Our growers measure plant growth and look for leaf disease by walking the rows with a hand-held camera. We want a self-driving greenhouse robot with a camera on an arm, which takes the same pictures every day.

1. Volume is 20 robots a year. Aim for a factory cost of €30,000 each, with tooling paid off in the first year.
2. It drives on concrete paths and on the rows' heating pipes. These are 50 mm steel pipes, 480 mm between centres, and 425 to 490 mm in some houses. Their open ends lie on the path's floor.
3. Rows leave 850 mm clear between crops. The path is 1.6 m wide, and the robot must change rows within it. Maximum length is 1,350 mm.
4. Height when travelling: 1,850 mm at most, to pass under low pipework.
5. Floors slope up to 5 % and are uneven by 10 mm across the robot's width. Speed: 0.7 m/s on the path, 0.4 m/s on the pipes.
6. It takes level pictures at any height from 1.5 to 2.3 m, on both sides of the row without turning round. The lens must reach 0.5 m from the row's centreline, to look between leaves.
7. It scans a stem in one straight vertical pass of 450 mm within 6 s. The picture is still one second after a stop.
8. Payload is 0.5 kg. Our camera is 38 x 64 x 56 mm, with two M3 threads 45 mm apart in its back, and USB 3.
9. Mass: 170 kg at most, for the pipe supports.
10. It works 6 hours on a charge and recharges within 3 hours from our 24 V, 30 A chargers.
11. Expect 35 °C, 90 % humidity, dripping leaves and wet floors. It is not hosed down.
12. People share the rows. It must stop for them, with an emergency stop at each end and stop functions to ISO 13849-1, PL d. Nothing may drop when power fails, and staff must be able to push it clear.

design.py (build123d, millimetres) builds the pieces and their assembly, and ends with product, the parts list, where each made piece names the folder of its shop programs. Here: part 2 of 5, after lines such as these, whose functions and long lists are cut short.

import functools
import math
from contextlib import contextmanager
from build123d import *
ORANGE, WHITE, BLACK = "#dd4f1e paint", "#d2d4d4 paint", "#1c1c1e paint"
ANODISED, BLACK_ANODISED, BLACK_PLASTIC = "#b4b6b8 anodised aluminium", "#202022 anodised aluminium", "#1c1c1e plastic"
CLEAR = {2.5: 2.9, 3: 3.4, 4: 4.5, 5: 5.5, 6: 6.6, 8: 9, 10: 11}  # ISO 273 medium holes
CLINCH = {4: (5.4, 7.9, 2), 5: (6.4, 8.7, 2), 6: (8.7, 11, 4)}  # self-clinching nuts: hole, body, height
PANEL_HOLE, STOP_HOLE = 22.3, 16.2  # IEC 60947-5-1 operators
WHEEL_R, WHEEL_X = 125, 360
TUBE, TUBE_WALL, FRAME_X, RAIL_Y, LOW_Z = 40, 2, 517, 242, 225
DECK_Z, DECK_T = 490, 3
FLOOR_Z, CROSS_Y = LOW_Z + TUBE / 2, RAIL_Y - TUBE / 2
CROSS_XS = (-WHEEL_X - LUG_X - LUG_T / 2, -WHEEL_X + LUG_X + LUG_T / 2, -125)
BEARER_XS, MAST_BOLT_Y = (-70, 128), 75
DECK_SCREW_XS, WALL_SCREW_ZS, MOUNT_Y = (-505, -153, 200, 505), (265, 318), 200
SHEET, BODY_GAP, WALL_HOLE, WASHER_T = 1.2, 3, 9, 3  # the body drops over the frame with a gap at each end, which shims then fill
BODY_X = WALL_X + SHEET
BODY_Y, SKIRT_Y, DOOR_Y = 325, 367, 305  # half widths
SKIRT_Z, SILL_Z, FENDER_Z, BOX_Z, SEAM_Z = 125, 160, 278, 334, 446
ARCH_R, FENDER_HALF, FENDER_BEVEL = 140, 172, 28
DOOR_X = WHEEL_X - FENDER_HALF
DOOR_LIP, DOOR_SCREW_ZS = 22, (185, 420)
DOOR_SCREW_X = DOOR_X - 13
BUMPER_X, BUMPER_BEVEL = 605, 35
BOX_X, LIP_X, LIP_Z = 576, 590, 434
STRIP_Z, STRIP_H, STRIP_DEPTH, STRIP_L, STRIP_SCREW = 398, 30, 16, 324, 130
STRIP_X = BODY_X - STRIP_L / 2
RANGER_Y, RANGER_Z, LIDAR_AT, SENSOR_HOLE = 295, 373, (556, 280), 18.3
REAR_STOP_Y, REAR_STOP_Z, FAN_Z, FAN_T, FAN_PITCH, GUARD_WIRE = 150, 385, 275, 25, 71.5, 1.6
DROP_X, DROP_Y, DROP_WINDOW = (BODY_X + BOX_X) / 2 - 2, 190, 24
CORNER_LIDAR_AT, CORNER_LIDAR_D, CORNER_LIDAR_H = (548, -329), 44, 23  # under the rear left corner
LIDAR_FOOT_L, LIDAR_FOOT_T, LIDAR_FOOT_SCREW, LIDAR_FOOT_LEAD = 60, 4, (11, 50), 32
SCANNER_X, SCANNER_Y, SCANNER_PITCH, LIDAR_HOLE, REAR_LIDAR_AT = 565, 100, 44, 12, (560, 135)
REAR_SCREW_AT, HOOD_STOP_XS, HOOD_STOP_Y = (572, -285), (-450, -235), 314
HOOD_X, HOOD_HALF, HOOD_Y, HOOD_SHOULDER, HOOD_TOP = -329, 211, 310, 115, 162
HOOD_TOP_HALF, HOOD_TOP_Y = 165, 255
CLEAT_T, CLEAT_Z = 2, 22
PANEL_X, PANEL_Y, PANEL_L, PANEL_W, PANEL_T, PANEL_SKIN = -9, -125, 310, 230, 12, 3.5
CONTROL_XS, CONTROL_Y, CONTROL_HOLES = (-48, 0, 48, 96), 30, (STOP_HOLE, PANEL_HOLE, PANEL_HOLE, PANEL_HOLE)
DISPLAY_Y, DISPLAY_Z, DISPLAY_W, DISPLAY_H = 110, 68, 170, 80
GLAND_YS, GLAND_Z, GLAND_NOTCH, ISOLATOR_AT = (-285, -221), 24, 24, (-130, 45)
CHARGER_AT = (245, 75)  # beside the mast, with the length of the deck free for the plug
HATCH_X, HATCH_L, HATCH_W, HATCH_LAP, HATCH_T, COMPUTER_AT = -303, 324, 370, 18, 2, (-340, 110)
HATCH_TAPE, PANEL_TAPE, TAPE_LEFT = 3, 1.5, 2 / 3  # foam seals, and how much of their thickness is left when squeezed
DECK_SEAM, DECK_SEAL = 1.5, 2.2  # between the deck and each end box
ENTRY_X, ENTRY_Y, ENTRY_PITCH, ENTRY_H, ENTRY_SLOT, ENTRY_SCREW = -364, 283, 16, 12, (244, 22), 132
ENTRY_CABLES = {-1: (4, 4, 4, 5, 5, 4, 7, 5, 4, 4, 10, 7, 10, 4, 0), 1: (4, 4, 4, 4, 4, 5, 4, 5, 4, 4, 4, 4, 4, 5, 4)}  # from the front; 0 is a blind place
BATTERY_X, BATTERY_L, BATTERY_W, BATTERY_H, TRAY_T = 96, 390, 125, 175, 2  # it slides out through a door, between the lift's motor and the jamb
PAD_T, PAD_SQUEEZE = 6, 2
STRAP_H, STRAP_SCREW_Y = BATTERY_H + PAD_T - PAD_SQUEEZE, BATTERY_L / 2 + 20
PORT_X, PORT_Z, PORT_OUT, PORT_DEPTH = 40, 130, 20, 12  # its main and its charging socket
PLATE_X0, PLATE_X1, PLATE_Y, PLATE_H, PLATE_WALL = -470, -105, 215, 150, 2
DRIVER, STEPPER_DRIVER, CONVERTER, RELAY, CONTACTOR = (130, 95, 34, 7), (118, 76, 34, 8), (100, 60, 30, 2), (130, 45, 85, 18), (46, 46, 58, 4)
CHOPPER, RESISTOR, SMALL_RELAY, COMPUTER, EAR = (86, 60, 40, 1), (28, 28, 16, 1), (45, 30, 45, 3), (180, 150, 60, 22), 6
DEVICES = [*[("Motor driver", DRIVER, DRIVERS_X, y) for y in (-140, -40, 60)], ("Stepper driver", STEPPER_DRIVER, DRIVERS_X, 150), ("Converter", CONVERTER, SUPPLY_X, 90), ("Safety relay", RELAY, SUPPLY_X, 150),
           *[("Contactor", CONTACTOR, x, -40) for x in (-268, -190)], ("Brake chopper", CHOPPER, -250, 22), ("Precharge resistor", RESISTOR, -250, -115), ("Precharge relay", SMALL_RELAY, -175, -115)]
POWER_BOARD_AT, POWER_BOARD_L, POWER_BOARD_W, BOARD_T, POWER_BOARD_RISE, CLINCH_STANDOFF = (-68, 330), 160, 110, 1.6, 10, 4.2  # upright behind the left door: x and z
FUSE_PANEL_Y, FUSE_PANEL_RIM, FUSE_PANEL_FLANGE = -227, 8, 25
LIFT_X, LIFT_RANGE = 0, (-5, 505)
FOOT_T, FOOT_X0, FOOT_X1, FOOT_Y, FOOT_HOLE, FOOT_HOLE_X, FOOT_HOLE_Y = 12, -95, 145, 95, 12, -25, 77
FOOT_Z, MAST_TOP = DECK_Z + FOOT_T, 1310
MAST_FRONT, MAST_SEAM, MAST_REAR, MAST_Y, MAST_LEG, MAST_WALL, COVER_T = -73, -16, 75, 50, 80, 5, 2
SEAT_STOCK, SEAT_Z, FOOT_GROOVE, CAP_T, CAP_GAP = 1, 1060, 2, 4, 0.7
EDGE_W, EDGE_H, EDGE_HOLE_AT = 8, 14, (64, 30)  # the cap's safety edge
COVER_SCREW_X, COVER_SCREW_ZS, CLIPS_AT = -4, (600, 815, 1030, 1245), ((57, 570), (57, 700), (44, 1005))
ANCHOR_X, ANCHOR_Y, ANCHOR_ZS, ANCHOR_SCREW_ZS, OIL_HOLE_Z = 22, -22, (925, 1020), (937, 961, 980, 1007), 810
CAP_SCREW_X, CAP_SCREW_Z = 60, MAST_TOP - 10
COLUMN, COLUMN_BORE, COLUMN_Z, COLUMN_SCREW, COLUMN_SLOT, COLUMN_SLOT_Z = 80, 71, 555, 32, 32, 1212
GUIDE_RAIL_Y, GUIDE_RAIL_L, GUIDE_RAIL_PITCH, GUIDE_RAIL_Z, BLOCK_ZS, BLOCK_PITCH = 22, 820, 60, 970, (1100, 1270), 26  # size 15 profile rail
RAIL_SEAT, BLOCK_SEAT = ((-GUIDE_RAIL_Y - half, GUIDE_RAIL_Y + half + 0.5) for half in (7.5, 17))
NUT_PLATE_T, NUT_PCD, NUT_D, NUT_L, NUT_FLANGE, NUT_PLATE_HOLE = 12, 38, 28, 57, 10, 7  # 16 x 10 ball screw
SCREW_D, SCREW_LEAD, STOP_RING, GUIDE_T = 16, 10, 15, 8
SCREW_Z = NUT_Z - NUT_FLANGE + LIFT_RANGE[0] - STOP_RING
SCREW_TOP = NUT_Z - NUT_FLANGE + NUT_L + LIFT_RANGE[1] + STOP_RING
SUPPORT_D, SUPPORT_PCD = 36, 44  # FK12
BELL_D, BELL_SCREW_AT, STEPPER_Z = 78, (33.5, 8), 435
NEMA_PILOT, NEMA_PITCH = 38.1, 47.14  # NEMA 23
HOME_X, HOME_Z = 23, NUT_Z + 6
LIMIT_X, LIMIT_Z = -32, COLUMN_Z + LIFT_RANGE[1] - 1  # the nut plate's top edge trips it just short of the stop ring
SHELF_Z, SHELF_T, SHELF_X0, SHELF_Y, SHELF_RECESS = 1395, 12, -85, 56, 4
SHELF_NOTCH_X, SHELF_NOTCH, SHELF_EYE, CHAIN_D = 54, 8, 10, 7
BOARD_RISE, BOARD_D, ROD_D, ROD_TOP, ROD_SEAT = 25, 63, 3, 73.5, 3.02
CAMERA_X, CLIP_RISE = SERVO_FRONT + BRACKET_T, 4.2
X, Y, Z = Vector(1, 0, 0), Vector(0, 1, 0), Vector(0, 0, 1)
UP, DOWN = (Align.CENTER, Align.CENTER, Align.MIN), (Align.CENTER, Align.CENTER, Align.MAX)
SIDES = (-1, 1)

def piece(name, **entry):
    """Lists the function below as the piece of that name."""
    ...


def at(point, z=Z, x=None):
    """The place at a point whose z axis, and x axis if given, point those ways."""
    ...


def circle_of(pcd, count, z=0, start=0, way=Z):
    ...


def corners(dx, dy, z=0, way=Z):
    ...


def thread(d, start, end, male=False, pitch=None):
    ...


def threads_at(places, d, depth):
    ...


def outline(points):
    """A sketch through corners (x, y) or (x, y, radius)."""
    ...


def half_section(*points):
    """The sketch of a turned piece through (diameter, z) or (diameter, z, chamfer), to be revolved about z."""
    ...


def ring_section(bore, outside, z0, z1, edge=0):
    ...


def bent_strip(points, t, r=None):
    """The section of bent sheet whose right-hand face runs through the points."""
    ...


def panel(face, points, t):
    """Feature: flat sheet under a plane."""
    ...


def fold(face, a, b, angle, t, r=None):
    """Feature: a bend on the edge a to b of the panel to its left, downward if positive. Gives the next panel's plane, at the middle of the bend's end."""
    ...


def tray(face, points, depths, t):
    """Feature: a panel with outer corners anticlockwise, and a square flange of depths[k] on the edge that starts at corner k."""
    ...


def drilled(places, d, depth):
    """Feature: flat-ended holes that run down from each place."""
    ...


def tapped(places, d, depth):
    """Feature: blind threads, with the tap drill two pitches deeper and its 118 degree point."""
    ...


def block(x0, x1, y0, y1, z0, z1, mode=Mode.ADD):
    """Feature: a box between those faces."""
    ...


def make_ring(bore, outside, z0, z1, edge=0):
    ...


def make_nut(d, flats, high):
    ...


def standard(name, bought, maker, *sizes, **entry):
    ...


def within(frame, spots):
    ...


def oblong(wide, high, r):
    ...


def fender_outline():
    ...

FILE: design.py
def make_corner_panel(hand):
    """The side wall over a wheel, with the door's jamb and lip; its origin is on the axle."""
    inner, outer, top, sill = -FENDER_HALF + 2 * SHEET, BODY_X - WHEEL_X, SEAM_Z - SKIRT_Z, SILL_Z - SKIRT_Z
    half, jamb = (top - sill) / 2, BODY_Y - DOOR_Y - SHEET
    with BuildPart() as wall:
        panel(Plane.XY, [(inner, 0), *fender_outline()[:2], (outer, FENDER_Z - SKIRT_Z - FENDER_BEVEL + FENDER_HALF - outer), (outer, top), (inner, top)], SHEET)
        drilled([Pos()], 2 * ARCH_R, SHEET)
        block(inner, inner + SHEET, sill - 2 * SHEET, sill, -SHEET, 0, Mode.SUBTRACT)  # bend relief
        side = fold(Plane.XY, (inner, top), (inner, sill), 90, SHEET)
        panel(side, [(-half, 0), (half, 0), (half, jamb - SHEET), (-half, jamb - SHEET)], SHEET)
        lip = fold(side, (half, jamb - SHEET), (-half, jamb - SHEET), -90, SHEET)
        panel(lip, [(-half, 0), (half, 0), (half, DOOR_LIP), (-half, DOOR_LIP)], SHEET)
        drilled([Pos(DOOR_SCREW_X - WHEEL_X, z - SKIRT_Z, DOOR_Y - BODY_Y - SHEET) for z in DOOR_SCREW_ZS], CLINCH[5][0], SHEET)
        drilled([Pos(STRIP_X - WHEEL_X + s * STRIP_SCREW, STRIP_Z - SKIRT_Z) for s in (-1, 0, 1)], CLEAR[4], SHEET)
        if hand < 0:
            mirror(about=Plane.YZ, mode=Mode.REPLACE)
    return wall.part


@piece("Corner panel A", material="steel DC01", finish=ORANGE)
def make_corner_panel_a():
    return make_corner_panel(1)


@piece("Corner panel B", material="steel DC01", finish=ORANGE)
def make_corner_panel_b():
    return make_corner_panel(-1)


@piece("Sill", material="steel DC01", finish=ORANGE)
def make_sill():
    with BuildPart() as sill:
        extrude(Plane.YZ * bent_strip([(SKIRT_Y - 12, SKIRT_Z), (SKIRT_Y, SKIRT_Z), (SKIRT_Y, SILL_Z), (DOOR_Y - 4, SILL_Z)], SHEET), DOOR_X, both=True)
    return sill.part


@piece("Door", material="steel DC01", finish=ORANGE)
def make_door():
    with BuildPart() as door:
        panel(Plane.XY, [(-DOOR_X + 1.5, SILL_Z + 1, 2), (DOOR_X - 1.5, SILL_Z + 1, 2), (DOOR_X - 1.5, SEAM_Z - 1, 2), (-DOOR_X + 1.5, SEAM_Z - 1, 2)], SHEET)
        drilled([Pos(s * DOOR_SCREW_X, z) for s in SIDES for z in DOOR_SCREW_ZS], CLEAR[5], SHEET)
    return door.part


@piece("End wall", material="steel DC01", finish=ORANGE)
def make_end_wall():
    half = BODY_Y - SHEET
    with BuildPart() as wall:
        panel(Plane.XY, [(-half, SILL_Z - SHEET), (half, SILL_Z - SHEET), (half, BOX_Z + SHEET), (-half, BOX_Z + SHEET)], SHEET)
        drilled([Pos(s * RAIL_Y, z) for s in SIDES for z in WALL_SCREW_ZS], WALL_HOLE, SHEET)
        drilled(within(Pos(0, FAN_Z), corners(FAN_PITCH / 2, FAN_PITCH / 2)), CLEAR[4], SHEET)
        with BuildSketch():
            with Locations((0, FAN_Z)):
                with GridLocations(0, 9, 1, 7):
                    SlotOverall(60, 5)
        extrude(amount=-SHEET, mode=Mode.SUBTRACT)
    return wall.part


@piece("Body shim", material="aluminium 5052-H32", finish="aluminium")
def make_body_shim():
    """A fork that drops over a post's two screws; it is cut from the sheet that fills the gap."""
    low, high = WALL_SCREW_ZS[0] - 12, WALL_SCREW_ZS[1] + 24
    side = [(3.5, WALL_SCREW_ZS[1] + 4, 3), (3.5, low, 2), (16, low, 2), (16, high, 4)]
    with BuildPart() as shim:
        panel(Plane.XY, side + [(-x, *rest) for x, *rest in side[::-1]], BODY_GAP)
    return shim.part


def bumper_sensors():
    return [at((BUMPER_X - BUMPER_BEVEL / 2, s * (SKIRT_Y - BUMPER_BEVEL / 2), (SKIRT_Z - SILL_Z) / 2 - 1), (1, s, 0)) for s in SIDES]


def lidar_seat(place):
    """Feature: the holes for a lidar's screws and leads."""
    drilled(within(place, lidar_screws), CLEAR[3], SHEET)
    drilled([place], LIDAR_HOLE, SHEET)


def make_bumper_shell(lidar):
    """The drop sensors look at the floor through its two windows."""
    fender = WHEEL_X + FENDER_HALF
    side = [(BODY_X, SHEET - BODY_Y), (fender, SHEET - BODY_Y), (fender, -SKIRT_Y), (BUMPER_X - BUMPER_BEVEL, -SKIRT_Y), (BUMPER_X, BUMPER_BEVEL - SKIRT_Y)]
    with BuildPart() as bumper:
        tray(Plane.XY, side + [(x, -y) for x, y in side[::-1]], dict.fromkeys(range(2, 7), SILL_Z - SKIRT_Z), SHEET)
        drilled(bumper_sensors(), 12.3, SHEET)
        drilled([Pos(DROP_X, s * DROP_Y) for s in SIDES], DROP_WINDOW, SHEET)
        lidar_seat(Pos(*lidar))
    return bumper.part


@piece("Bumper", material="steel DC01", finish=ORANGE)
def make_bumper():
    return make_bumper_shell(REAR_LIDAR_AT)


@piece("Front bumper", material="steel DC01", finish=ORANGE)
def make_front_bumper():
    with BuildPart() as bumper:
        add(make_bumper_shell((SCANNER_X, 0)))
        drilled(within(Pos(SCANNER_X, -SCANNER_Y), scanner_holes), CLEAR[4], SHEET)
    return bumper.part


front_box = at((-BOX_X, 0, 0), -X, -Y)
corner_lidars = {end: at((end * CORNER_LIDAR_AT[0], end * CORNER_LIDAR_AT[1], BOX_Z), -Z, X * -end) for end in SIDES}
lidar_foot_screws, lidar_foot_lead = [Pos(s * LIDAR_FOOT_SCREW[0], LIDAR_FOOT_SCREW[1]) for s in SIDES], Pos(0, LIDAR_FOOT_LEAD)


def corner_lidar_seat(place):
    """Feature: the holes for a corner lidar's nuts and leads."""
    drilled(within(place, lidar_foot_screws), CLINCH[4][0], SHEET)
    drilled([place * lidar_foot_lead], LIDAR_HOLE, SHEET)


@piece("Front box", material="steel DC01", finish=ORANGE)
def make_front_box():
    with BuildPart() as box:
        tray(Plane.XY, [(-BODY_Y, BOX_Z), (BODY_Y, BOX_Z), (BODY_Y, DECK_Z), (-BODY_Y, DECK_Z)], dict.fromkeys(range(4), BOX_X - BODY_X), SHEET)
        drilled([Pos(s * RANGER_Y, RANGER_Z) for s in SIDES], SENSOR_HOLE, SHEET)
        drilled(within(front_box.inverse(), floor_rangers[-1]), SENSOR_HOLE, SHEET)
        corner_lidar_seat(front_box.inverse() * corner_lidars[-1])
    return box.part


rear_box_line = [(BODY_X, BOX_Z), (BOX_X, BOX_Z), (BOX_X, LIP_Z), (LIP_X, DECK_Z), (BODY_X, DECK_Z)]
floor_rangers = {end: [at((end * DROP_X, s * DROP_Y, BOX_Z), -Z) for s in SIDES] for end in SIDES}
release_switch, rear_stop = (at((BOX_X, s * REAR_STOP_Y, REAR_STOP_Z), X) for s in SIDES)
lidars, lidar_screws = (Pos(-SCANNER_X, 0, SILL_Z), Pos(*REAR_LIDAR_AT, SILL_Z), Pos(*LIDAR_AT, DECK_Z)), corners(15, 15)


@piece("Rear box", material="steel DC01", finish=ORANGE)
def make_rear_box():
    with BuildPart() as box:
        extrude(Plane.XZ * bent_strip(rear_box_line, SHEET), BODY_Y - SHEET, both=True)
        drilled(floor_rangers[1], SENSOR_HOLE, SHEET)
        drilled([rear_stop], STOP_HOLE, SHEET)
        drilled([release_switch], PANEL_HOLE, SHEET)
        drilled([Pos(*REAR_SCREW_AT, DECK_Z)], CLINCH[6][0], SHEET)
        lidar_seat(lidars[2])
        corner_lidar_seat(corner_lidars[1])
    return box.part


@piece("Rear box cheek", material="steel DC01", finish=ORANGE)
def make_rear_box_cheek():
    with BuildPart() as cheek:
        panel(Plane.XY, [(*p, r) for p, r in zip(rear_box_line, (0, 2 * SHEET, 0, 2 * SHEET, 0))], SHEET)
    return cheek.part


def ears(size, x=0, y=0, z=0):
    return [Pos(x + s * (size[0] / 2 + EAR), y, z) for s in SIDES]


hatch_screws = [Pos(HATCH_X + i * (HATCH_L + HATCH_LAP) / 2, j * (HATCH_W + HATCH_LAP) / 6) for i in (-1, 0, 1) for j in (-3, -1, 1, 3) if i or abs(j) == 3]
entry_places = {s: Pos(ENTRY_X, s * ENTRY_Y, DECK_Z) for s in SIDES}
entry_screws = [Pos(s * ENTRY_SCREW, 0) for s in SIDES]
hood_stops = [Pos(x, s * HOOD_STOP_Y, DECK_Z) for x in HOOD_STOP_XS for s in SIDES]  # screws whose heads locate the hood
foot_holes = [Pos(FOOT_HOLE_X, FOOT_HOLE_Y), Pos(*EDGE_HOLE_AT)]
deck_clinches = within(Pos(0, 0, DECK_Z), hatch_screws) + [place * spot for place in entry_places.values() for spot in entry_screws]


@piece("Deck", material="aluminium 5052-H32", finish=ORANGE)
def make_deck():
    side = [(DOOR_Y - 3, SEAM_Z), (BODY_Y, SEAM_Z), (BODY_Y, DECK_Z)]
    with BuildPart() as deck:
        extrude(Plane.YZ * bent_strip(side + [(-y, z) for y, z in side[::-1]], DECK_T), BODY_X - DECK_SEAM, both=True)
        drilled([Pos(x, s * RAIL_Y, DECK_Z) for x in DECK_SCREW_XS for s in SIDES], CLEAR[6], DECK_T)
        drilled([Pos(x, s * MAST_BOLT_Y, DECK_Z) for x in BEARER_XS for s in SIDES], CLEAR[10], DECK_T)
        drilled([Pos(LIFT_X, 0, DECK_Z)], BELL_D + 10, DECK_T)
        drilled(within(Pos(LIFT_X, 0, DECK_Z), foot_holes), FOOT_HOLE + 2, DECK_T)
        drilled(deck_clinches, CLINCH[4][0], DECK_T)
        drilled(hood_stops, 4, DECK_T)
        extrude(Pos(HATCH_X, 0, DECK_Z) * oblong(HATCH_L, HATCH_W, 10), DECK_T, dir=-Z, mode=Mode.SUBTRACT)
        for place in entry_places.values():
            extrude(place * oblong(*ENTRY_SLOT, 4), DECK_T, dir=-Z, mode=Mode.SUBTRACT)
    return deck.part


@piece("Deck seal", bought="self-adhesive closed-cell EPDM foam angle 10 x 2.7", material="foam", finish="black foam", grams=2)
def make_deck_seal():
    """Its foot sticks under an end box's top, and the deck's edge squeezes its lip."""
    lip, foot = BODY_X - DECK_SEAL, DECK_Z - SHEET
    with BuildPart() as seal:
        extrude(Plane.XZ * outline([(lip, DECK_Z), (lip, foot - 1.5), (lip + 10, foot - 1.5), (lip + 10, foot), (BODY_X, foot), (BODY_X, DECK_Z)]), BODY_Y - 2 * DECK_T, both=True)
    return seal.part


@piece("Deck hatch", material="aluminium 5052-H32", finish="aluminium")
def make_deck_hatch():
    """It lifts off with the computer on it; then a straight driver reaches every unit below."""
    with BuildPart() as hatch:
        extrude(Pos(HATCH_X, 0) * oblong(HATCH_L + 2 * HATCH_LAP, HATCH_W + 2 * HATCH_LAP, 6), HATCH_T, dir=-Z)
        drilled(hatch_screws, CLEAR[4], HATCH_T)
        drilled(ears(COMPUTER, *COMPUTER_AT), CLINCH[4][0], HATCH_T)
    return hatch.part


def make_tape(length, width, tape, t, holes):
    """Foam tape laid round an opening, and pierced for the screws."""
    with BuildPart() as seal:
        with BuildSketch():
            RectangleRounded(length + 2 * tape, width + 2 * tape, 6)
            RectangleRounded(length, width, 10, mode=Mode.SUBTRACT)
        extrude(amount=t)
        if holes:
            drilled(within(Pos(-HATCH_X, 0, t), holes), CLEAR[4], t)
    return seal.part


standard("Hatch seal", f"self-adhesive closed-cell EPDM foam tape {HATCH_LAP} x {HATCH_TAPE}", make_tape, HATCH_L, HATCH_W, HATCH_LAP, HATCH_TAPE, hatch_screws, material="foam", finish="black foam", grams=11)
standard("Panel seal", f"self-adhesive closed-cell EPDM foam tape 10 x {PANEL_TAPE}", make_tape, PANEL_L - 50, PANEL_W - 50, 10, PANEL_TAPE, [], material="foam", finish="black foam", grams=2)


def entry_hole(k):
    return Pos(ENTRY_PITCH * (k - len(ENTRY_CABLES[1]) // 2), 0)


def make_cable_entry(sizes):
    """It closes round leads that have their plugs on, and seals and grips each in a slit rubber insert; drawn as one solid"""
    with BuildPart() as frame:
        extrude(oblong(2 * ENTRY_SCREW + 16, 32, 4), ENTRY_H, dir=Z)
        drilled(within(Pos(0, 0, ENTRY_H), entry_screws), CLEAR[4], ENTRY_H)
        for k, d in enumerate(sizes):
            if d:
                drilled([Pos(0, 0, ENTRY_H) * entry_hole(k)], d + 0.2, ENTRY_H)
    return frame.part


ENTRY_NAMES = {-1: "Left cable entry", 1: "Right cable entry"}
for side, name in ENTRY_NAMES.items():
    standard(name, f"split cable entry frame with gasket and {len(ENTRY_CABLES[side])} grommets for 4 to {max(ENTRY_CABLES[side])} mm cables, IP54", make_cable_entry, ENTRY_CABLES[side], material="PA6", finish=BLACK_PLASTIC, grams=110)


@piece("Side strip", material="rubber EPDM", finish="black rubber")
def make_side_strip():
    """A hollow extruded bumper whose lips are clamped under the carrier."""
    half = STRIP_H / 2
    side = [(0, 4), (0, half), (STRIP_DEPTH, half, 4)]
    room = [(STRIP_DEPTH - 3, half - 3, 1), (5, half - 3), (5, 10.2), (2, 10.2), (2, 4)]
    with BuildPart() as strip:
        both = lambda points: [(x, -y, *r) for x, y, *r in points[::-1]]
        extrude(Plane.YZ * outline(side + both(side) + both(room) + room), STRIP_L / 2, both=True)
    return strip.part


@piece("Strip carrier", material="aluminium 6061-T6", finish="aluminium")
def make_strip_carrier():
    with BuildPart() as bar:
        block(-STRIP_L / 2 + 2, STRIP_L / 2 - 2, 2, 6, -10, 10)
        drilled([at((s * STRIP_SCREW, 6, 0), Y) for s in (-1, 0, 1)], 4, 4)
    return bar.part


# ---- Hood. Its panels are drawn on their inner faces, so that they meet at open weld corners
hood_inner = (HOOD_HALF - SHEET, HOOD_Y - SHEET, HOOD_TOP - SHEET)
panel_screws = within(Pos(PANEL_X, PANEL_Y), corners(PANEL_L / 2 - 10, PANEL_W / 2 - 10))


def hood_slope(run):
    """Angle of a bevel from the level, its length, and what the bends at its top and foot take from it."""
    angle = math.atan2(hood_inner[2] - HOOD_SHOULDER, run)
    return math.degrees(angle), run / math.cos(angle), SHEET * math.tan(angle / 2), SHEET * math.tan(math.pi / 4 - angle / 2)


@piece("Hood", material="steel DC01", finish=ORANGE)
def make_hood():
    angle, slope, top_back, foot_back = hood_slope(hood_inner[1] - HOOD_TOP_Y)
    half, wide, flat = hood_inner[0] - 0.5, HOOD_TOP_Y - top_back, slope - top_back - foot_back
    with BuildPart() as hood:
        top = Plane((0, 0, hood_inner[2]), X, -Z)
        panel(top, [(-HOOD_TOP_HALF, -wide), (HOOD_TOP_HALF, -wide), (HOOD_TOP_HALF, wide), (-HOOD_TOP_HALF, wide)], SHEET)
        for s in SIDES:
            bevel = fold(top, (s * HOOD_TOP_HALF, s * wide), (-s * HOOD_TOP_HALF, s * wide), -angle, SHEET)
            panel(bevel, [(-HOOD_TOP_HALF, 0), (HOOD_TOP_HALF, 0), (half, flat), (-half, flat)], SHEET)
            wall = fold(bevel, (half, flat), (-half, flat), angle - 90, SHEET)
            panel(wall, [(-half, 0), (half, 0), (half, HOOD_SHOULDER - foot_back), (-half, HOOD_SHOULDER - foot_back)], SHEET)
        drilled(within(Pos(0, 0, HOOD_TOP), panel_screws), CLINCH[4][0], SHEET)
        with BuildSketch(Plane.XY.offset(HOOD_TOP)):
            with Locations((PANEL_X, PANEL_Y)):
                RectangleRounded(PANEL_L - 50, PANEL_W - 50, 10)
        extrude(amount=-SHEET, mode=Mode.SUBTRACT)
    return hood.part


def hood_fitting(y, z):
    return at((HOOD_HALF, y, z), X, Y)


display_screws = within(hood_fitting(DISPLAY_Y, DISPLAY_Z), corners(DISPLAY_W / 2 - 6, DISPLAY_H / 2 - 6))


def make_hood_end(rear):
    angle, slope, top_back, foot_back = hood_slope(hood_inner[0] - HOOD_TOP_HALF)
    half, high = hood_inner[1] - 0.5, HOOD_SHOULDER - foot_back
    with BuildPart() as end:
        wall = Plane((hood_inner[0], 0, 0), -Y, -X)
        panel(wall, [(-half, 0), (half, 0), (half, high), (-half, high)], SHEET)
        bevel = fold(wall, (half, high), (-half, high), angle - 90, SHEET)
        panel(bevel, [(-half, 0), (half, 0), (HOOD_TOP_Y - 0.3, slope - foot_back), (0.3 - HOOD_TOP_Y, slope - foot_back)], SHEET)
        drilled([hood_fitting(s * RAIL_Y, CLEAT_Z) for s in SIDES], CLEAR[5], SHEET)
        if rear:
            with BuildSketch(*[Plane(hood_fitting(y, 0)) for y in GLAND_YS]):  # open below, so that the hood lifts off the glands
                SlotOverall(2 * GLAND_Z + GLAND_NOTCH, GLAND_NOTCH, rotation=90)
            extrude(amount=-SHEET, mode=Mode.SUBTRACT)
            drilled([hood_fitting(*ISOLATOR_AT), hood_fitting(*CHARGER_AT)], PANEL_HOLE, SHEET)
            drilled(display_screws, CLEAR[4], SHEET)
            with BuildSketch(Plane(hood_fitting(DISPLAY_Y, DISPLAY_Z))):
                RectangleRounded(DISPLAY_W - 29, DISPLAY_H - 15, 2)
            extrude(amount=-SHEET, mode=Mode.SUBTRACT)
    return end.part


@piece("Hood front", material="steel DC01", finish=ORANGE)
def make_hood_front():
    return make_hood_end(False)


@piece("Hood rear", material="steel DC01", finish=ORANGE)
def make_hood_rear():
    return make_hood_end(True)


CLEAT_REACH = HOOD_X + hood_inner[0] - DECK_SCREW_XS[1]


@piece("Hood cleat", material="steel DC01", finish="zinc steel")
def make_hood_cleat():
    with BuildPart() as cleat:
        extrude(Plane.XZ * bent_strip([(-12, 0), (CLEAT_REACH, 0), (CLEAT_REACH, CLEAT_Z + 12)], CLEAT_T), 12, both=True)
        drilled([Pos(0, 0, CLEAT_T)], CLEAR[6], CLEAT_T)
        drilled([at((CLEAT_REACH, 0, CLEAT_Z), X)], CLINCH[5][0], CLEAT_T)
    return cleat.part


cleat_glands = [at((CLEAT_REACH, y + RAIL_Y, GLAND_Z), X, Y) for y in GLAND_YS]


@piece("Gland cleat", material="steel DC01", finish="zinc steel")
def make_gland_cleat():
    """The rear left cleat also carries the mast's two glands, which so stay on the deck, and closes the hood's notches."""
    y0, y1 = (y + RAIL_Y + s * 16 for y, s in zip(GLAND_YS, SIDES))
    with BuildPart() as cleat:
        extrude(Plane.XZ.offset(-y0) * bent_strip([(-12, 0), (CLEAT_REACH, 0), (CLEAT_REACH, GLAND_Z + 16)], CLEAT_T), y1 - y0, dir=Y)
        drilled([Pos(0, 0, CLEAT_T)], CLEAR[6], CLEAT_T)
        drilled([at((CLEAT_REACH, 0, CLEAT_Z), X)], CLINCH[5][0], CLEAT_T)
        drilled(cleat_glands, 16.3, CLEAT_T)
    return cleat.part


@piece("Control panel", material="acetal (POM)", finish="#2a2c30 plastic")
def make_control_panel():
    with BuildPart() as plate:
        with BuildSketch():
            RectangleRounded(PANEL_L, PANEL_W, 12)
        extrude(amount=PANEL_T)
        with BuildSketch():
            with Locations(((CONTROL_XS[0] + CONTROL_XS[-1]) / 2, CONTROL_Y)):
                RectangleRounded(CONTROL_XS[-1] - CONTROL_XS[0] + 56, 60, 12)
        extrude(amount=PANEL_T - PANEL_SKIN, mode=Mode.SUBTRACT)
        for x, hole in zip(CONTROL_XS, CONTROL_HOLES):
            drilled([Pos(x, CONTROL_Y, PANEL_T)], hole, PANEL_SKIN)
        drilled(within(Pos(-PANEL_X, -PANEL_Y, PANEL_T), panel_screws), CLEAR[4], PANEL_T)
    return plate.part


# ---- Controls and sensors. Each is one solid, with its moving head or rotor fused on and without contact blocks
def panel_device(name, bought, d, behind, head, finish, grams, pitch=1.5):
    """Lists a round device that is held in a panel by a nut; head is its outline over the panel."""
    neck = min(14, behind - 1)

    def make_panel_device():
        with BuildPart() as device:
            revolve(half_section((0, -behind), (d - 2, -behind), (d - 2, -neck), (d, -neck), (d, 0), *head), Axis.Z)
        return device.part
    piece(name, bought=bought, material="plastic and metal", finish=finish, grams=grams, threads=[thread(d, (0, 0, 0), (0, 0, -neck), True, pitch)])(make_panel_device)


STOP_BEHIND = 34
panel_device("Emergency stop", "latching mushroom emergency stop switch for a 16 mm hole, 30 mm head, twist release, 2 NC", 16, STOP_BEHIND,
             [(20, 0), (20, 5), (14, 5), (14, 13), (30, 13), (30, 25, 4), (0, 27)], "#7d1512 plastic", 20, 1)
standard("Fixing ring", "fixing ring M16 x 1, 20 x 4", make_ring, 16, 20, 0, 4, material="PA6", finish=BLACK_PLASTIC, grams=1, threads=[thread(16, (0, 0, 0), (0, 0, 4), pitch=1)])
panel_device("Key switch", "key selector switch 22 mm, manual or automatic, 2 NO", 22, 40, [(29, 0), (29, 12, 2), (18, 12), (18, 30, 2), (0, 30)], BLACK_PLASTIC, 60)
panel_device("Joystick", "Hall joystick 22 mm, three axes, 5 V", 22, 35, [(36, 0), (34, 6), (14, 12), (12, 15), (32, 18), (34, 26), (22, 33), (0, 34)], BLACK_PLASTIC, 70)
panel_device("Reset button", "flush push button 22 mm, blue, 1 NO", 22, 40, [(29, 0), (29, 2, 0.5), (0, 2)], "#1d3f7a plastic", 40)
panel_device("Release switch", "key selector switch 22 mm, drive or push, 1 NO and 1 NC", 22, 40, [(29, 0), (29, 12, 2), (18, 12), (18, 24, 2), (0, 24)], BLACK_PLASTIC, 60)
panel_device("Isolator", "battery isolator switch 22 mm, 48 V 100 A", 22, 45, [(36, 0), (36, 8, 2), (22, 8), (20, 24, 2), (0, 24)], "#a3231a plastic", 110)
panel_device("Charging socket", "charging socket 22 mm, 2 poles of 40 A and a pilot contact, keyed, touch-proof, with cap", 22, 28, [(30, 0), (30, 4), (24, 4), (24, 18, 1), (0, 18)], "nickel", 50)
panel_device("Front ranger", "ultrasonic range sensor M18, 12 V", 18, 35, [(28, 0), (28, 12, 2), (0, 12)], BLACK_PLASTIC, 40, 1)
panel_device("Floor ranger", "laser drop sensor M18, 2 degree beam, 12 V", 18, 35, [(24, 0), (24, 4), (18, 4), (18, 7, 1), (0, 7)], BLACK_PLASTIC, 35, 1)
panel_device("Row sensor", "photoelectric row-end sensor M12, 12 V", 12, 26, [(16, 0), (16, 3, 1), (0, 3)], BLACK_PLASTIC, 20, 1)
for size, flats, pitch in ((22, 27, 1.5), (18, 24, 1), (16, 20, 1.5), (12, 16, 1)):
    standard(f"Panel nut M{size}", f"panel nut M{size} x {pitch}", make_nut, size, flats, 4, material="brass", finish="nickel", grams=size // 3, threads=[thread(size, (0, 0, 0), (0, 0, 4), pitch=pitch)])


def make_cable_gland(cable):
    with BuildPart() as gland:
        revolve(half_section((11, -8), (16, -8), (16, 6), (21, 6), (21, 20), (15, 25), (cable + 0.2, 25), (cable + 0.2, 14), (11, 14)), Axis.Z)
        add(make_nut(12, 19, 3.5))
    return gland.part


for name, size in (("Cable gland", 10), ("Small cable gland", 5)):
    standard(name, f"black polyamide gland M16 x 1.5 for a {size} mm cable", make_cable_gland, size, material="PA6", finish=BLACK_PLASTIC, grams=7, threads=[thread(16, (0, 0, 0), (0, 0, -8), True, 1.5)])


@piece("Display", bought="touch display 6.5 inch, 12 V, panel mount", material="plastic and glass", finish="#4a2a55 plastic", grams=400,
       threads=threads_at(corners(DISPLAY_W / 2 - 6, DISPLAY_H / 2 - 6, 0, -Z), 4, 7))
def make_display():
    with BuildPart() as display:
        with BuildSketch():
            RectangleRounded(DISPLAY_W, DISPLAY_H, 4)
        extrude(amount=9)
        block(15 - DISPLAY_W / 2, DISPLAY_W / 2 - 15, 8 - DISPLAY_H / 2, DISPLAY_H / 2 - 8, -28, 0)
        block(8 - DISPLAY_W / 2, DISPLAY_W / 2 - 8, 7 - DISPLAY_H / 2, DISPLAY_H / 2 - 7, 8.5, 9, Mode.SUBTRACT)
        drilled(corners(DISPLAY_W / 2 - 6, DISPLAY_H / 2 - 6, 0, -Z), 4, 7)
    return display.part


@piece("Lidar", bought="2D scanning lidar, 12 V 4 W, 270 degrees, Ethernet, two protective-field outputs", material="plastic and aluminium", finish="#2a1a18 plastic", grams=160, threads=threads_at(corners(15, 15, 0, -Z), 3, 7))
def make_lidar():
    with BuildPart() as lidar:
        revolve(half_section((0, 0), (56, 0), (56, 10, 2), (50, 10), (56, 28), (66, 28), (66, 38, 3), (0, 38)), Axis.Z)
        drilled(corners(15, 15, 0, -Z), 3, 7)
    return lidar.part


@piece("Corner lidar", bought="2D scanning lidar, 44 mm head on a flat foot, 12 V 3 W, 270 degrees, Ethernet, two protective-field outputs", material="plastic and aluminium", finish=BLACK_PLASTIC, grams=90)
def make_corner_lidar():
    """It hangs just outside the wall and scans 16 mm under its foot, over the fenders: the whole of one flank and one end."""
    with BuildPart() as lidar:
        revolve(half_section((0, 0), (CORNER_LIDAR_D, 0), (CORNER_LIDAR_D, 8), (CORNER_LIDAR_D - 6, CORNER_LIDAR_H, 2), (0, CORNER_LIDAR_H)), Axis.Z)
        panel(Plane.XY.offset(LIDAR_FOOT_T), [(-18, 0), (18, 0), (18, LIDAR_FOOT_L, 6), (-18, LIDAR_FOOT_L, 6)], LIDAR_FOOT_T)
        drilled(within(Pos(0, 0, LIDAR_FOOT_T), lidar_foot_screws), CLEAR[4], LIDAR_FOOT_T)
    return lidar.part


scanner_holes = [Pos(0, s * SCANNER_PITCH / 2) for s in SIDES]


@piece("Code scanner", bought="2D code scanner, 12 V 3 W, USB", material="aluminium", finish=BLACK, grams=150, threads=threads_at(scanner_holes, 4, 8))
def make_code_scanner():
    with BuildPart() as scanner:
        block(-22, 22, -30, 30, -28, 0)
        drilled([at((0, 0, -28), -Z)], 24, 1)
        drilled(scanner_holes, 4, 8)
    return scanner.part


fan_holes, guard_holes = corners(FAN_PITCH / 2, FAN_PITCH / 2), corners(FAN_PITCH / 2, FAN_PITCH / 2, -FAN_T, -Z)


@piece("Fan", bought="fan 80 x 25, 24 V 2 W, with filter mat and M4 inserts", material="PBT", finish=BLACK_PLASTIC, grams=95, threads=threads_at(fan_holes + guard_holes, 4, 10))
def make_fan():
    with BuildPart() as fan:
        with BuildSketch():
            RectangleRounded(80, 80, 3)
            Circle(38, mode=Mode.SUBTRACT)
        extrude(amount=-FAN_T)
        with Locations((0, 0, -22)):
            Cylinder(17, 18, align=UP)
            Box(78, 4, 3)
            Box(4, 78, 3)
        with Locations((0, 0, -11)):
            with PolarLocations(25, 7):
                Box(20, 18, 1.2, rotation=(40, 0, 0))
        drilled(fan_holes + guard_holes, 4, 10)
    return fan.part


@piece("Finger guard", bought="wire finger guard, 80 mm, holes 71.5 apart", material="steel", finish="nickel", grams=16)
def make_finger_guard():
    with BuildPart() as guard:
        with BuildSketch():
            for r in range(38, 7, -6):
                Circle(r + GUARD_WIRE / 2)
                Circle(r - GUARD_WIRE / 2, mode=Mode.SUBTRACT)
            for turn in (45, -45):
                Rectangle(FAN_PITCH * math.sqrt(2), GUARD_WIRE, rotation=turn)
            with Locations(*fan_holes):
                Circle(4)
                Circle(CLEAR[4] / 2, mode=Mode.SUBTRACT)
        extrude(amount=-GUARD_WIRE)
    return guard.part


# ---- Battery and electronics
@piece("Battery", bought="lithium iron phosphate battery 24 V 60 Ah, with protection board, thermistor, 60 A main fuse, 40 A charging fuse and touch-proof keyed sockets", material="ABS case", finish="#30343a plastic", grams=15000)
def make_battery():
    with BuildPart() as battery:
        Box(BATTERY_W, BATTERY_L, BATTERY_H, align=UP)
        fillet(battery.edges().filter_by(Axis.Z), 8)
        chamfer(battery.edges().group_by(Axis.Z)[0] + battery.edges().group_by(Axis.Z)[-1], 2)
        with Locations(*[(s * PORT_X, -(BATTERY_L + PORT_OUT) / 2, PORT_Z) for s in SIDES]):  # no live metal is bare, and the leads reach only this end
            Box(28, PORT_OUT, 40, align=DOWN)
            Box(24, PORT_OUT - 4, PORT_DEPTH, align=DOWN, mode=Mode.SUBTRACT)
    return battery.part


@piece("Battery tray", material="mild steel S235", finish=BLACK)
def make_battery_tray():
    half = BATTERY_W / 2 + TRAY_T + 1
    with BuildPart() as bed:
        extrude(Plane.XZ * bent_strip([(-half, 25), (-half, 0), (half, 0), (half, 25)], TRAY_T), RAIL_Y + 8, both=True)
        drilled([Pos(0, s * STRAP_SCREW_Y, TRAY_T) for s in SIDES], CLINCH[6][0], TRAY_T)
        drilled([Pos(0, y, TRAY_T) for y in (-115, 0, 115)], 90, TRAY_T)
    return bed.part


@piece("Battery strap", material="aluminium 5052-H32", finish="aluminium")
def make_battery_strap():
    side = [(STRAP_SCREW_Y + 12, 0), (BATTERY_L / 2 + 1, 0), (BATTERY_L / 2 + 1, STRAP_H)]
    with BuildPart() as strap:
        extrude(Plane.YZ * bent_strip([(-y, z) for y, z in side] + side[::-1], TRAY_T), 20, both=True)
        drilled([Pos(0, s * STRAP_SCREW_Y, TRAY_T) for s in SIDES], CLEAR[6], TRAY_T)
    return strap.part


@piece("Battery pad", bought="self-adhesive EPDM foam tape 40 x 6, 300 long", material="foam", finish="black foam", grams=10)
def make_battery_pad():
    with BuildPart() as pad:
        Box(40, 300, PAD_T, align=DOWN)
    return pad.part


power_board_holes = [Pos(i * (POWER_BOARD_L / 2 - 5), s * (POWER_BOARD_W / 2 - 5)) for i in (-1, 0, 1) for s in SIDES]
fuse_panel = at((POWER_BOARD_AT[0], FUSE_PANEL_Y, POWER_BOARD_AT[1]), -Y, X)

power_board = fuse_panel * Pos(0, 0, TRAY_T + POWER_BOARD_RISE)


@piece("Fuse panel", material="mild steel S235", finish=BLACK)
def make_fuse_panel():
    """It stands on the left rail and holds the power board with its fuses toward the door; its flanges keep the wheels' spray off."""
    half, foot = POWER_BOARD_L / 2 + FUSE_PANEL_RIM, POWER_BOARD_AT[1] - FLOOR_Z
    with BuildPart() as channel:
        extrude(Plane.XZ.offset(foot) * bent_strip([(-half, FUSE_PANEL_FLANGE), (-half, 0), (half, 0), (half, FUSE_PANEL_FLANGE)], TRAY_T), foot + POWER_BOARD_W / 2 + FUSE_PANEL_RIM, dir=Y)
        drilled(within(Pos(0, 0, TRAY_T), power_board_holes), CLINCH_STANDOFF, TRAY_T)
    return channel.part


@piece("Electronics plate", material="aluminium 5052-H32", finish="aluminium")
def make_electronics_plate():
    """A deep tray with a closed floor, which keeps the wheels' spray off. The fan blows through its front wall, and its corner reliefs drain it."""
    with BuildPart() as plate:
        tray(Plane((0, 0, -PLATE_WALL), X, -Z), [(PLATE_X0, -PLATE_Y), (PLATE_X1, -PLATE_Y), (PLATE_X1, PLATE_Y), (PLATE_X0, PLATE_Y)], dict.fromkeys(range(4), PLATE_H), PLATE_WALL)
        drilled([Pos(x, s * MOUNT_Y) for x in CROSS_XS[::2] for s in SIDES], CLEAR[6], PLATE_WALL)
        drilled([spot for name, size, x, y in DEVICES for spot in ears(size, x, y)], CLINCH[4][0], PLATE_WALL)
        with BuildSketch(Plane.YZ.offset(PLATE_X0)):
            with Locations((0, 36)):
                with GridLocations(0, 10, 1, 5):
                    SlotOverall(70, 6)
        extrude(amount=PLATE_WALL, mode=Mode.SUBTRACT)
    return plate.part


@piece("Edge trim", bought="push-on edge clip strip for 2 mm sheet, 5 x 8, EPDM on a steel carrier", material="rubber EPDM", finish="black rubber", grams=70)
def make_edge_trim():  # its corners are drawn square
    length, width = PLATE_X1 - PLATE_X0, 2 * PLATE_Y
    with BuildPart() as trim:
        for lip, height, mode in ((1.5, 8, Mode.ADD), (-0.1, 6, Mode.SUBTRACT)):
            with BuildSketch(Plane.XY.offset(-6)):
                Rectangle(length + 2 * lip, width + 2 * lip)
                Rectangle(length - 2 * (PLATE_WALL + lip), width - 2 * (PLATE_WALL + lip), mode=Mode.SUBTRACT)
            extrude(amount=height, mode=mode)
    return trim.part


def make_device(size):
    """A cased unit on a base with two ears, with a ledge of keyed sockets along one side."""
    length, width, high, sockets = size
    with BuildPart() as device:
        Box(length + 4 * EAR, width, 3, align=UP)
        Box(length, width, high, align=UP)
        block(-length / 2, length / 2, width / 2 - 12, width / 2, high - 12, high, Mode.SUBTRACT)
        with Locations((0, width / 2 - 6, high - 12)):
            with GridLocations(length / sockets, 0, sockets, 1):
                Box(min(20, 0.8 * length / sockets), 9, 8, align=UP)
        drilled(ears(size, z=3), CLEAR[4], 3)
    return device.part


for name, bought, size, finish, grams in (
        ("Motor driver", "brushless motor driver, two channels, 24 V, 2 x 20 A, brake outputs with a release input, two-channel safe torque off, RS-485", DRIVER, "#23262b paint", 380),
        ("Stepper driver", "closed-loop stepper driver 24 V 5 A, brake output, limit inputs, two-channel safe torque off, RS-485", STEPPER_DRIVER, "#23262b paint", 280),
        ("Converter", "DC-DC converter 24 V to 12 V 10 A and 5 V 3 A", CONVERTER, "aluminium", 300),
        ("Safety relay", "configurable two-channel safety relay 24 V, with separate latched and self-resetting outputs, muting and contactor feedback", RELAY, "#d9b316 plastic", 350),
        ("Contactor", "DC contactor 100 A, 24 V coil with diode, mirror contact", CONTACTOR, BLACK_PLASTIC, 200),
        ("Brake chopper", "shunt regulator 30.5 V with its 2 ohm 100 W resistor", CHOPPER, "aluminium", 380),
        ("Precharge resistor", "aluminium-housed resistor 22 ohm 25 W", RESISTOR, "aluminium", 20),
        ("Precharge relay", "force-guided relay 6 A, 24 V coil with diode, 1 NO and 1 NC, on a screw-down base", SMALL_RELAY, BLACK_PLASTIC, 60),
        ("Computer", "fanless industrial computer 12 V 35 W, RS-485, CAN, Ethernet", COMPUTER, "#3a3d42 paint", 1300)):
    standard(name, bought, make_device, size, material="electronic unit", finish=finish, grams=grams)


@piece("Power board", material="FR4", finish="green")
def make_power_board():
    with BuildPart() as board:
        with BuildSketch():
            Rectangle(POWER_BOARD_L, POWER_BOARD_W)
        extrude(amount=BOARD_T)
        drilled(within(Pos(0, 0, BOARD_T), power_board_holes), 3.2, BOARD_T)
    return board.part


standard("Clinch standoff", f"STANDOFF M3x{TRAY_T + POWER_BOARD_RISE}", make_ring, 3, CLINCH_STANDOFF, 0, TRAY_T + POWER_BOARD_RISE)


@piece(f"Standoff M3x{BOARD_RISE}", bought=f"hexagon standoff M3 x {BOARD_RISE}, male stud 12", material="brass", finish="nickel", grams=4,
       threads=[thread(3, (0, 0, 0), (0, 0, -12), True), thread(3, (0, 0, BOARD_RISE), (0, 0, BOARD_RISE - 7))])
def make_standoff():
    with BuildPart() as post:
        with BuildSketch():
            RegularPolygon(2.5, 6, major_radius=False)
        extrude(amount=BOARD_RISE)
        revolve(half_section((0, 0), (3, 0), (3, -12, 0.3), (0, -12)), Axis.Z)
        drilled([Pos(0, 0, BOARD_RISE)], 3, 7)
    return post.part


def make_grommet(hole, bore, t):
    rim = hole + 4
    with BuildPart() as grommet:
        revolve(half_section((bore, 1.8), (rim, 1.8, 0.8), (rim, 0), (hole, 0), (hole, -t), (rim, -t), (rim, -t - 1.8, 0.8), (bore, -t - 1.8)), Axis.Z)
    return grommet.part


# ---- Mast and lift
supjack_screws, bell_screws = circle_of(SUPPORT_PCD, 4, 0, 45), corners(*BELL_SCREW_AT)
mast_bolts = [Pos(x - LIFT_X, s * MAST_BOLT_Y, FOOT_Z) for x in BEARER_XS for s in SIDES]
block_holes = corners(BLOCK_PITCH / 2, BLOCK_PITCH / 2, 28)
block_places = [at((-COLUMN / 2, s * GUIDE_RAIL_Y, z), -X, Z) for s in SIDES for z in BLOCK_ZS]
rail_places = [at((-COLUMN / 2, s * GUIDE_RAIL_Y, GUIDE_RAIL_Z), -X, Z) for s in SIDES]
rail_holes = [Pos(GUIDE_RAIL_PITCH * (k - 6.5), 0) for k in range(14)]
cover_screws = [at((COVER_SCREW_X, s * MAST_Y, z), Y * s) for s in SIDES for z in COVER_SCREW_ZS]
cap_screws = [at((CAP_SCREW_X, s * MAST_Y, CAP_SCREW_Z), Y * s) for s in SIDES]
clip_screws = [at((x - 13, -MAST_Y - COVER_T, z), -Y) for x, z in CLIPS_AT]
clip_places = clip_screws[:2] + [clip_screws[2] * Pos(0, 0, COVER_T)]  # the top one stands on the anchor bracket
anchor_screws = [at((CLIPS_AT[0][0], -MAST_Y - COVER_T, z), -Y) for z in ANCHOR_SCREW_ZS[:2]] + [at((MAST_REAR, ANCHOR_Y - 10, z), X) for z in ANCHOR_SCREW_ZS[2:]]
oil_screws = [at((MAST_FRONT, s * GUIDE_RAIL_Y, OIL_HOLE_Z), -X) for s in SIDES]  # they plug the holes through which the rails are oiled
edge_clips = [at((MAST_REAR - COVER_T, EDGE_HOLE_AT[1], z), -X, Z) for z in (1200, 900, 600)]
EDGE_LEAD_X = MAST_REAR - COVER_T - CLIP_RISE
limit_clips = [at((LIMIT_X, MAST_Y, z), Y, Z) for z in (950, 780, 610)]
limit_switch, home_switch = at((LIMIT_X, MAST_Y, LIMIT_Z), Y), at((HOME_X, -MAST_Y - COVER_T, HOME_Z), -Y)


def groove_outline():
    """The groove whose outer wall locates the channel for welding."""
    x, y, end, wide = MAST_FRONT - 0.05, MAST_Y + 0.05, MAST_FRONT + MAST_LEG + 3, 7
    side = [(x, y, 2.6), (end, y, 3), (end, y - wide, 3), (x + wide, y - wide)]
    return side + [(x, -y, *r) for x, y, *r in side[::-1]]


@piece("Mast foot", material="aluminium 6061-T6", finish=ANODISED)
def make_mast_foot():
    with BuildPart() as foot:
        panel(Plane.XY.offset(FOOT_Z), [(FOOT_X0, -FOOT_Y, 10), (FOOT_X1, -FOOT_Y, 10), (FOOT_X1, FOOT_Y, 10), (FOOT_X0, FOOT_Y, 10)], FOOT_T)
        top = Pos(0, 0, FOOT_Z)
        drilled([top], SUPPORT_D, FOOT_T)
        drilled(mast_bolts, CLEAR[10], FOOT_T)
        drilled(within(top, supjack_screws), 4, FOOT_T)
        drilled(within(top, bell_screws), 5, FOOT_T)
        drilled(within(top, foot_holes), FOOT_HOLE, FOOT_T)
        extrude(top * outline(groove_outline()), FOOT_GROOVE, dir=-Z, mode=Mode.SUBTRACT)
    return foot.part


def seat_outline(seat, z0, z1):
    """A milled seat, as y and z; it runs out at the top."""
    return [(seat[0], z0, 9), (seat[1], z0, 9), (seat[1], z1 + 20, 9), (seat[0], z1 + 20, 9)]


@piece("Mast channel", material="aluminium 6063-T6", finish=ANODISED)
def make_mast_channel():
    """The seat of the guide blocks is milled after welding, true to the foot's bore for the screw."""
    web = MAST_FRONT + MAST_WALL + SEAT_STOCK
    side = [(MAST_FRONT, MAST_Y, 2.6), (MAST_FRONT + MAST_LEG, MAST_Y), (MAST_FRONT + MAST_LEG, MAST_Y - MAST_WALL), (web, MAST_Y - MAST_WALL)]
    with BuildPart() as channel:
        panel(Plane.XY.offset(MAST_TOP), side + [(x, -y, *r) for x, y, *r in side[::-1]], MAST_TOP - FOOT_Z + FOOT_GROOVE)
        extrude(Plane.YZ.offset(web) * outline(seat_outline(BLOCK_SEAT, SEAT_Z, MAST_TOP)), SEAT_STOCK, dir=-X, mode=Mode.SUBTRACT)
        drilled([seat * hole * Pos(0, 0, MAST_WALL) for seat in block_places for hole in block_holes], CLEAR[4], MAST_WALL)
        drilled(cover_screws, 4, MAST_WALL)
        drilled([limit_switch], 8, MAST_WALL)
        drilled(oil_screws, 8, MAST_WALL + SEAT_STOCK)
    return channel.part


@piece("Mast cover", material="aluminium 5052-H32", finish=ANODISED)
def make_mast_cover():
    y = MAST_Y + COVER_T
    with BuildPart() as cover:
        extrude(Plane.XY.offset(MAST_TOP) * bent_strip([(MAST_SEAM, -y), (MAST_REAR, -y), (MAST_REAR, y), (MAST_SEAM, y)], COVER_T), MAST_TOP - FOOT_Z - 6, dir=-Z)
        drilled([spot * Pos(0, 0, COVER_T) for spot in cover_screws + cap_screws], CLEAR[4], COVER_T)
        drilled(clip_screws + anchor_screws, CLINCH[4][0], COVER_T)
        drilled([home_switch], SENSOR_HOLE, COVER_T)
    return cover.part


@piece("Anchor bracket", material="aluminium 5052-H32", finish="#d8d0d0 paint")
def make_anchor_bracket():
    """It spreads the pull of the trunk's hanging loop round the cover's corner."""
    x, y = MAST_REAR + COVER_T, -MAST_Y - 2 * COVER_T
    with BuildPart() as bracket:
        extrude(Plane.XY.offset(ANCHOR_ZS[0]) * bent_strip([(ANCHOR_X, y), (x, y), (x, ANCHOR_Y)], COVER_T, 2 * COVER_T), ANCHOR_ZS[1] - ANCHOR_ZS[0], dir=Z)
        drilled([spot * Pos(0, 0, COVER_T) for spot in anchor_screws + clip_screws[2:]], CLEAR[4], COVER_T)
    return bracket.part


@piece("Mast cap", material="PA12", finish="#9a9c9e plastic")
def make_mast_cap():
    """Its opening follows the column and the rails, and leaves a way for the arm's leads behind."""
    y, gap, leads = MAST_Y + COVER_T, COLUMN / 2 + CAP_GAP, COLUMN_SLOT / 2
    front, inner, outer = -gap - SEAT_STOCK, GUIDE_RAIL_Y - 7.5 - CAP_GAP, GUIDE_RAIL_Y + 7.5 + CAP_GAP
    side = [(front, inner), (-gap - 15, inner), (-gap - 15, outer), (front, outer), (front, gap), (gap, gap), (gap, leads), (SHELF_NOTCH_X + 6, leads, 4)]
    with BuildPart() as cap:
        panel(Plane.XY.offset(MAST_TOP + CAP_T), [(MAST_FRONT, -y, 3), (MAST_REAR, -y, 4), (MAST_REAR, y, 4), (MAST_FRONT, y, 3)], CAP_T)
        for s in SIDES:
            block(CAP_SCREW_X - 8, CAP_SCREW_X + 8, s * (MAST_Y - 5) - 5, s * (MAST_Y - 5) + 5, CAP_SCREW_Z - 7, MAST_TOP)
        block(MAST_FRONT + MAST_WALL + 0.3, MAST_FRONT + MAST_WALL + 4, BLOCK_SEAT[0] + 0.3, BLOCK_SEAT[1] - 0.3, MAST_TOP - 5, MAST_TOP)
        extrude(Plane.XY.offset(MAST_TOP) * outline(side + [(x, -y, *r) for x, y, *r in side[::-1]]), CAP_T, dir=Z, mode=Mode.SUBTRACT)
        drilled(cap_screws, 5, 10)
        drilled([Pos(EDGE_LEAD_X, EDGE_HOLE_AT[1], MAST_TOP + CAP_T)], 5, CAP_T)
    return cap.part


@piece("Mast edge", bought=f"pressure-sensitive safety edge {EDGE_W} x {EDGE_H}, self-adhesive, mitred to a closed frame, with a four-core lead", material="rubber EPDM", finish="#b4b6b8 rubber", grams=46)
def make_mast_edge():
    """It runs round the whole cap. A finger between it and the falling carriage presses it, and the lift stops and backs off."""
    y = MAST_Y + COVER_T
    with BuildPart() as edge:
        extrude(outline([(MAST_FRONT, -y, 3), (MAST_REAR, -y, 4), (MAST_REAR, y, 4), (MAST_FRONT, y, 3)]), EDGE_H, dir=Z)
        block(MAST_FRONT + EDGE_W, MAST_REAR - EDGE_W, EDGE_W - y, y - EDGE_W, 0, EDGE_H, Mode.SUBTRACT)
    return edge.part


@piece("Cable bush", bought="flanged, ribbed cable bush for a 12 mm hole, bore 9, 17 long, polyamide", material="PA6", finish=BLACK_PLASTIC, grams=1)
def make_cable_bush():
    # The ribs that grip the hole are left off
    with BuildPart() as bush:
        revolve(half_section((9, 1.5, 0.5), (15, 1.5), (15, 0), (FOOT_HOLE, 0), (FOOT_HOLE, -17, 0.5), (9, -17, 0.5)), Axis.Z)
    return bush.part


standard("Insert M4", "INSERT M4x6", make_ring, 4, 5, -6, 0)


def column_section():
    """An extrusion with an eight-sided bore, a screw port in each corner, and stock on its front for the rails' seat."""
    a, b = COLUMN / 2, COLUMN_BORE / 2
    c = round(b * math.tan(math.pi / 8) + 2)
    return [(-a - SEAT_STOCK, -a), (a, -a), (a, a), (-a - SEAT_STOCK, a)], [(b, -c), (b, c), (c, b), (-c, b), (-b, c), (-b, -c), (-c, -b), (c, -b)]


COLUMN_TOP = SHELF_Z - SHELF_T
rail_seat = seat_outline(RAIL_SEAT, COLUMN_Z - 20, COLUMN_TOP)
lead_slot = seat_outline((-COLUMN_SLOT / 2, COLUMN_SLOT / 2), COLUMN_SLOT_Z, COLUMN_TOP)  # the rotation module goes in with its leads plugged in


@piece("Column", material="aluminium 6063-T6", finish=ANODISED)
def make_column():
    outside, bore = column_section()
    with BuildPart() as column:
        panel(Plane.XY.offset(COLUMN_TOP), outside, COLUMN_TOP - COLUMN_Z)
        extrude(Plane.XY.offset(COLUMN_TOP) * outline(bore), COLUMN_TOP - COLUMN_Z, dir=-Z, mode=Mode.SUBTRACT)
        extrude(Plane.YZ.offset(-COLUMN / 2) * outline(rail_seat), SEAT_STOCK, dir=-X, mode=Mode.SUBTRACT)
        extrude(Plane.YZ.offset(COLUMN / 2) * outline(lead_slot), (COLUMN - COLUMN_BORE) / 2, dir=-X, mode=Mode.SUBTRACT)
        tapped(corners(COLUMN_SCREW, COLUMN_SCREW, COLUMN_TOP) + corners(COLUMN_SCREW, COLUMN_SCREW, COLUMN_Z, -Z), 6, 15)
        drilled([seat * hole for seat in rail_places for hole in rail_holes], 4, 12)
    return column.part


nut_screws = circle_of(NUT_PCD, 4, 0, 45)


@piece("Nut plate", material="aluminium 6061-T6", finish="aluminium")
def make_nut_plate():
    """Its wide holes let the nut find the screw's axis; they are tightened with the lift at its lowest."""
    with BuildPart() as plate:
        with BuildSketch():
            RectangleRounded(COLUMN, COLUMN + 6, 3)
        extrude(amount=-NUT_PLATE_T)
        drilled([Pos()], NUT_D, NUT_PLATE_T)
        drilled(nut_screws, 5, NUT_PLATE_T)
        drilled(corners(COLUMN_SCREW, COLUMN_SCREW), NUT_PLATE_HOLE, NUT_PLATE_T)
    return plate.part


BALL_SCREW = f"ball screw and nut 16 x 10, thread {SCREW_TOP - SCREW_Z} long, 10.8 kN, rust-proof plated, with wipers and lubricating rings"


@piece("Ball screw", bought=BALL_SCREW, material="bearing steel", finish="steel", grams=900,
       threads=[thread(SCREW_D, (0, 0, 0), (0, 0, SCREW_TOP - SCREW_Z), True, SCREW_LEAD), thread(12, (0, 0, -36), (0, 0, -22), True, 1)])
def make_ball_screw():
    top = SCREW_TOP - SCREW_Z
    with BuildPart() as screw:
        revolve(half_section((0, -51), (10, -51, 0.5), (10, -36), (12, -36, 0.5), (12, 0), (SCREW_D, 0), (SCREW_D, top), (10, top), (10, top + 11, 0.5), (0, top + 11)), Axis.Z)
        revolve(ring_section(9.6, 11, top + GUIDE_T, top + GUIDE_T + 1.1), Axis.Z, mode=Mode.SUBTRACT)  # groove for DIN 471 10
        block(-5, 5, -6, -4.5, -51, -38, Mode.SUBTRACT)  # flat for the coupling's set screw
    return screw.part


@piece("Ball nut", bought=BALL_SCREW, material="bearing steel", finish="grey steel", grams=241, threads=[thread(SCREW_D, (0, 0, -NUT_FLANGE), (0, 0, NUT_L - NUT_FLANGE), pitch=SCREW_LEAD)])
def make_ball_nut():
    with BuildPart() as nut:
        revolve(half_section((SCREW_D, -NUT_FLANGE), (48, -NUT_FLANGE), (48, 0), (NUT_D - 0.02, 0), (NUT_D - 0.02, NUT_L - NUT_FLANGE, 0.5), (SCREW_D, NUT_L - NUT_FLANGE)), Axis.Z)
        Box(60, 40, 2 * NUT_L, mode=Mode.INTERSECT)
        drilled(nut_screws, CLEAR[5], NUT_FLANGE)
    return nut.part


standard("Stop ring", "rubber stop ring for a 16 mm screw, 26 x 15", make_ring, SCREW_D - 0.4, 26, 0, STOP_RING, material="rubber", finish="black rubber", grams=6)


@piece("Circlip", bought="shaft circlip DIN 471 10 x 1, groove 9.6 x 1.1", material="spring steel", finish="blackened spring steel", grams=0.43, flexible=True)
def make_circlip():
    with BuildPart() as clip:
        with BuildSketch():
            with Locations((0, 0.36)):
                Circle(6.24)
            with Locations((0, -5.2)):
                Rectangle(8.4, 4.6)
            Circle(4.8, mode=Mode.SUBTRACT)
            with Locations((0, -6)):
                Rectangle(2.4, 6, mode=Mode.SUBTRACT)
            with Locations((-2.7, -6), (2.7, -6)):  # for the pliers
                Circle(0.75, mode=Mode.SUBTRACT)
        extrude(amount=1)
    return clip.part


@piece("Screw guide", material="acetal (POM)", finish="white plastic")
def make_screw_guide():
    """It steadies the screw's free end in the column, and hands the upper stop's force to the circlip."""
    with BuildPart() as guide:
        revolve(half_section((10.05, 0, 0.5), (COLUMN_BORE - 1, 0, 1), (COLUMN_BORE - 1, GUIDE_T - 0.05, 1), (10.05, GUIDE_T - 0.05)), Axis.Z)
    return guide.part


SUPPORT = "ball screw support unit FK12, nickel plated, sealed paired angular contact bearings"


@piece("Screw support", bought=SUPPORT, material="steel", finish="nickel", grams=190)
def make_screw_support():
    with BuildPart() as support:
        revolve(half_section((20.2, 10), (54, 10), (54, 0), (SUPPORT_D - 0.02, 0), (SUPPORT_D - 0.02, -17, 0.5), (20.2, -17), (20.2, -12), (24.2, -12), (24.2, 6), (20.2, 6)), Axis.Z)
        Box(44, 44, 60, mode=Mode.INTERSECT)
        drilled(within(Pos(0, 0, 10), supjack_screws), CLEAR[4], 10)
    return support.part


@piece("Screw support inner rings", bought=SUPPORT, material="bearing steel", finish="steel", grams=40)
def make_screw_support_rings():
    with BuildPart() as rings:
        revolve(half_section((12, SCREW_Z - FOOT_Z), (20, SCREW_Z - FOOT_Z), (20, 5.95), (24, 5.95), (24, -11.95), (20, -11.95), (20, -17), (12, -17)), Axis.Z)
    return rings.part


standard("Bearing lock nut", "bearing lock nut M12 x 1", make_nut, 12, 17, 8, material="steel", finish="blackened steel", grams=10, threads=[thread(12, (0, 0, 0), (0, 0, 8), pitch=1)])


coupling_screws = [at((0, -12.5, z), -Y) for z in (6, 24)]


@piece("Coupling", bought="set-screw jaw coupling 25 x 30, bores 8 and 10, 5 N m", material="aluminium", finish="aluminium", grams=30, threads=threads_at(coupling_screws, 4, 8.5))
def make_coupling():
    with BuildPart() as coupling:
        revolve(half_section((8, 0), (25, 0, 0.5), (25, 11), (23, 11), (23, 19), (25, 19), (25, 30, 0.5), (10, 30), (10, 15), (8, 15)), Axis.Z)
        drilled(coupling_screws, 4, 10)
    return coupling.part


stepper_screws = corners(NEMA_PITCH / 2, NEMA_PITCH / 2, 0, -Z)


@piece("Motor bell", material="aluminium 6061-T6", finish="aluminium")
def make_motor_bell():
    high = DECK_Z - STEPPER_Z
    with BuildPart() as bell:
        revolve(half_section((NEMA_PILOT, 0, 0.5), (BELL_D, 0, 0.5), (BELL_D, high, 0.5), (SUPPORT_D, high, 0.5), (SUPPORT_D, high - 10), (NEMA_PILOT, high - 10)), Axis.Z)
        tapped(stepper_screws, 4, 9)
        drilled(within(Pos(0, 0, high), bell_screws), CLEAR[5], high)
        drilled([at((0, -BELL_D / 2, 16), -Y)], 10, BELL_D / 2)  # for the coupling's set screw
    return bell.part


STEPPER = "closed-loop stepper motor NEMA 23, 24 V 4 A, 1.2 N m, encoder, 1 N m spring brake and a rear shaft with a hexagon"
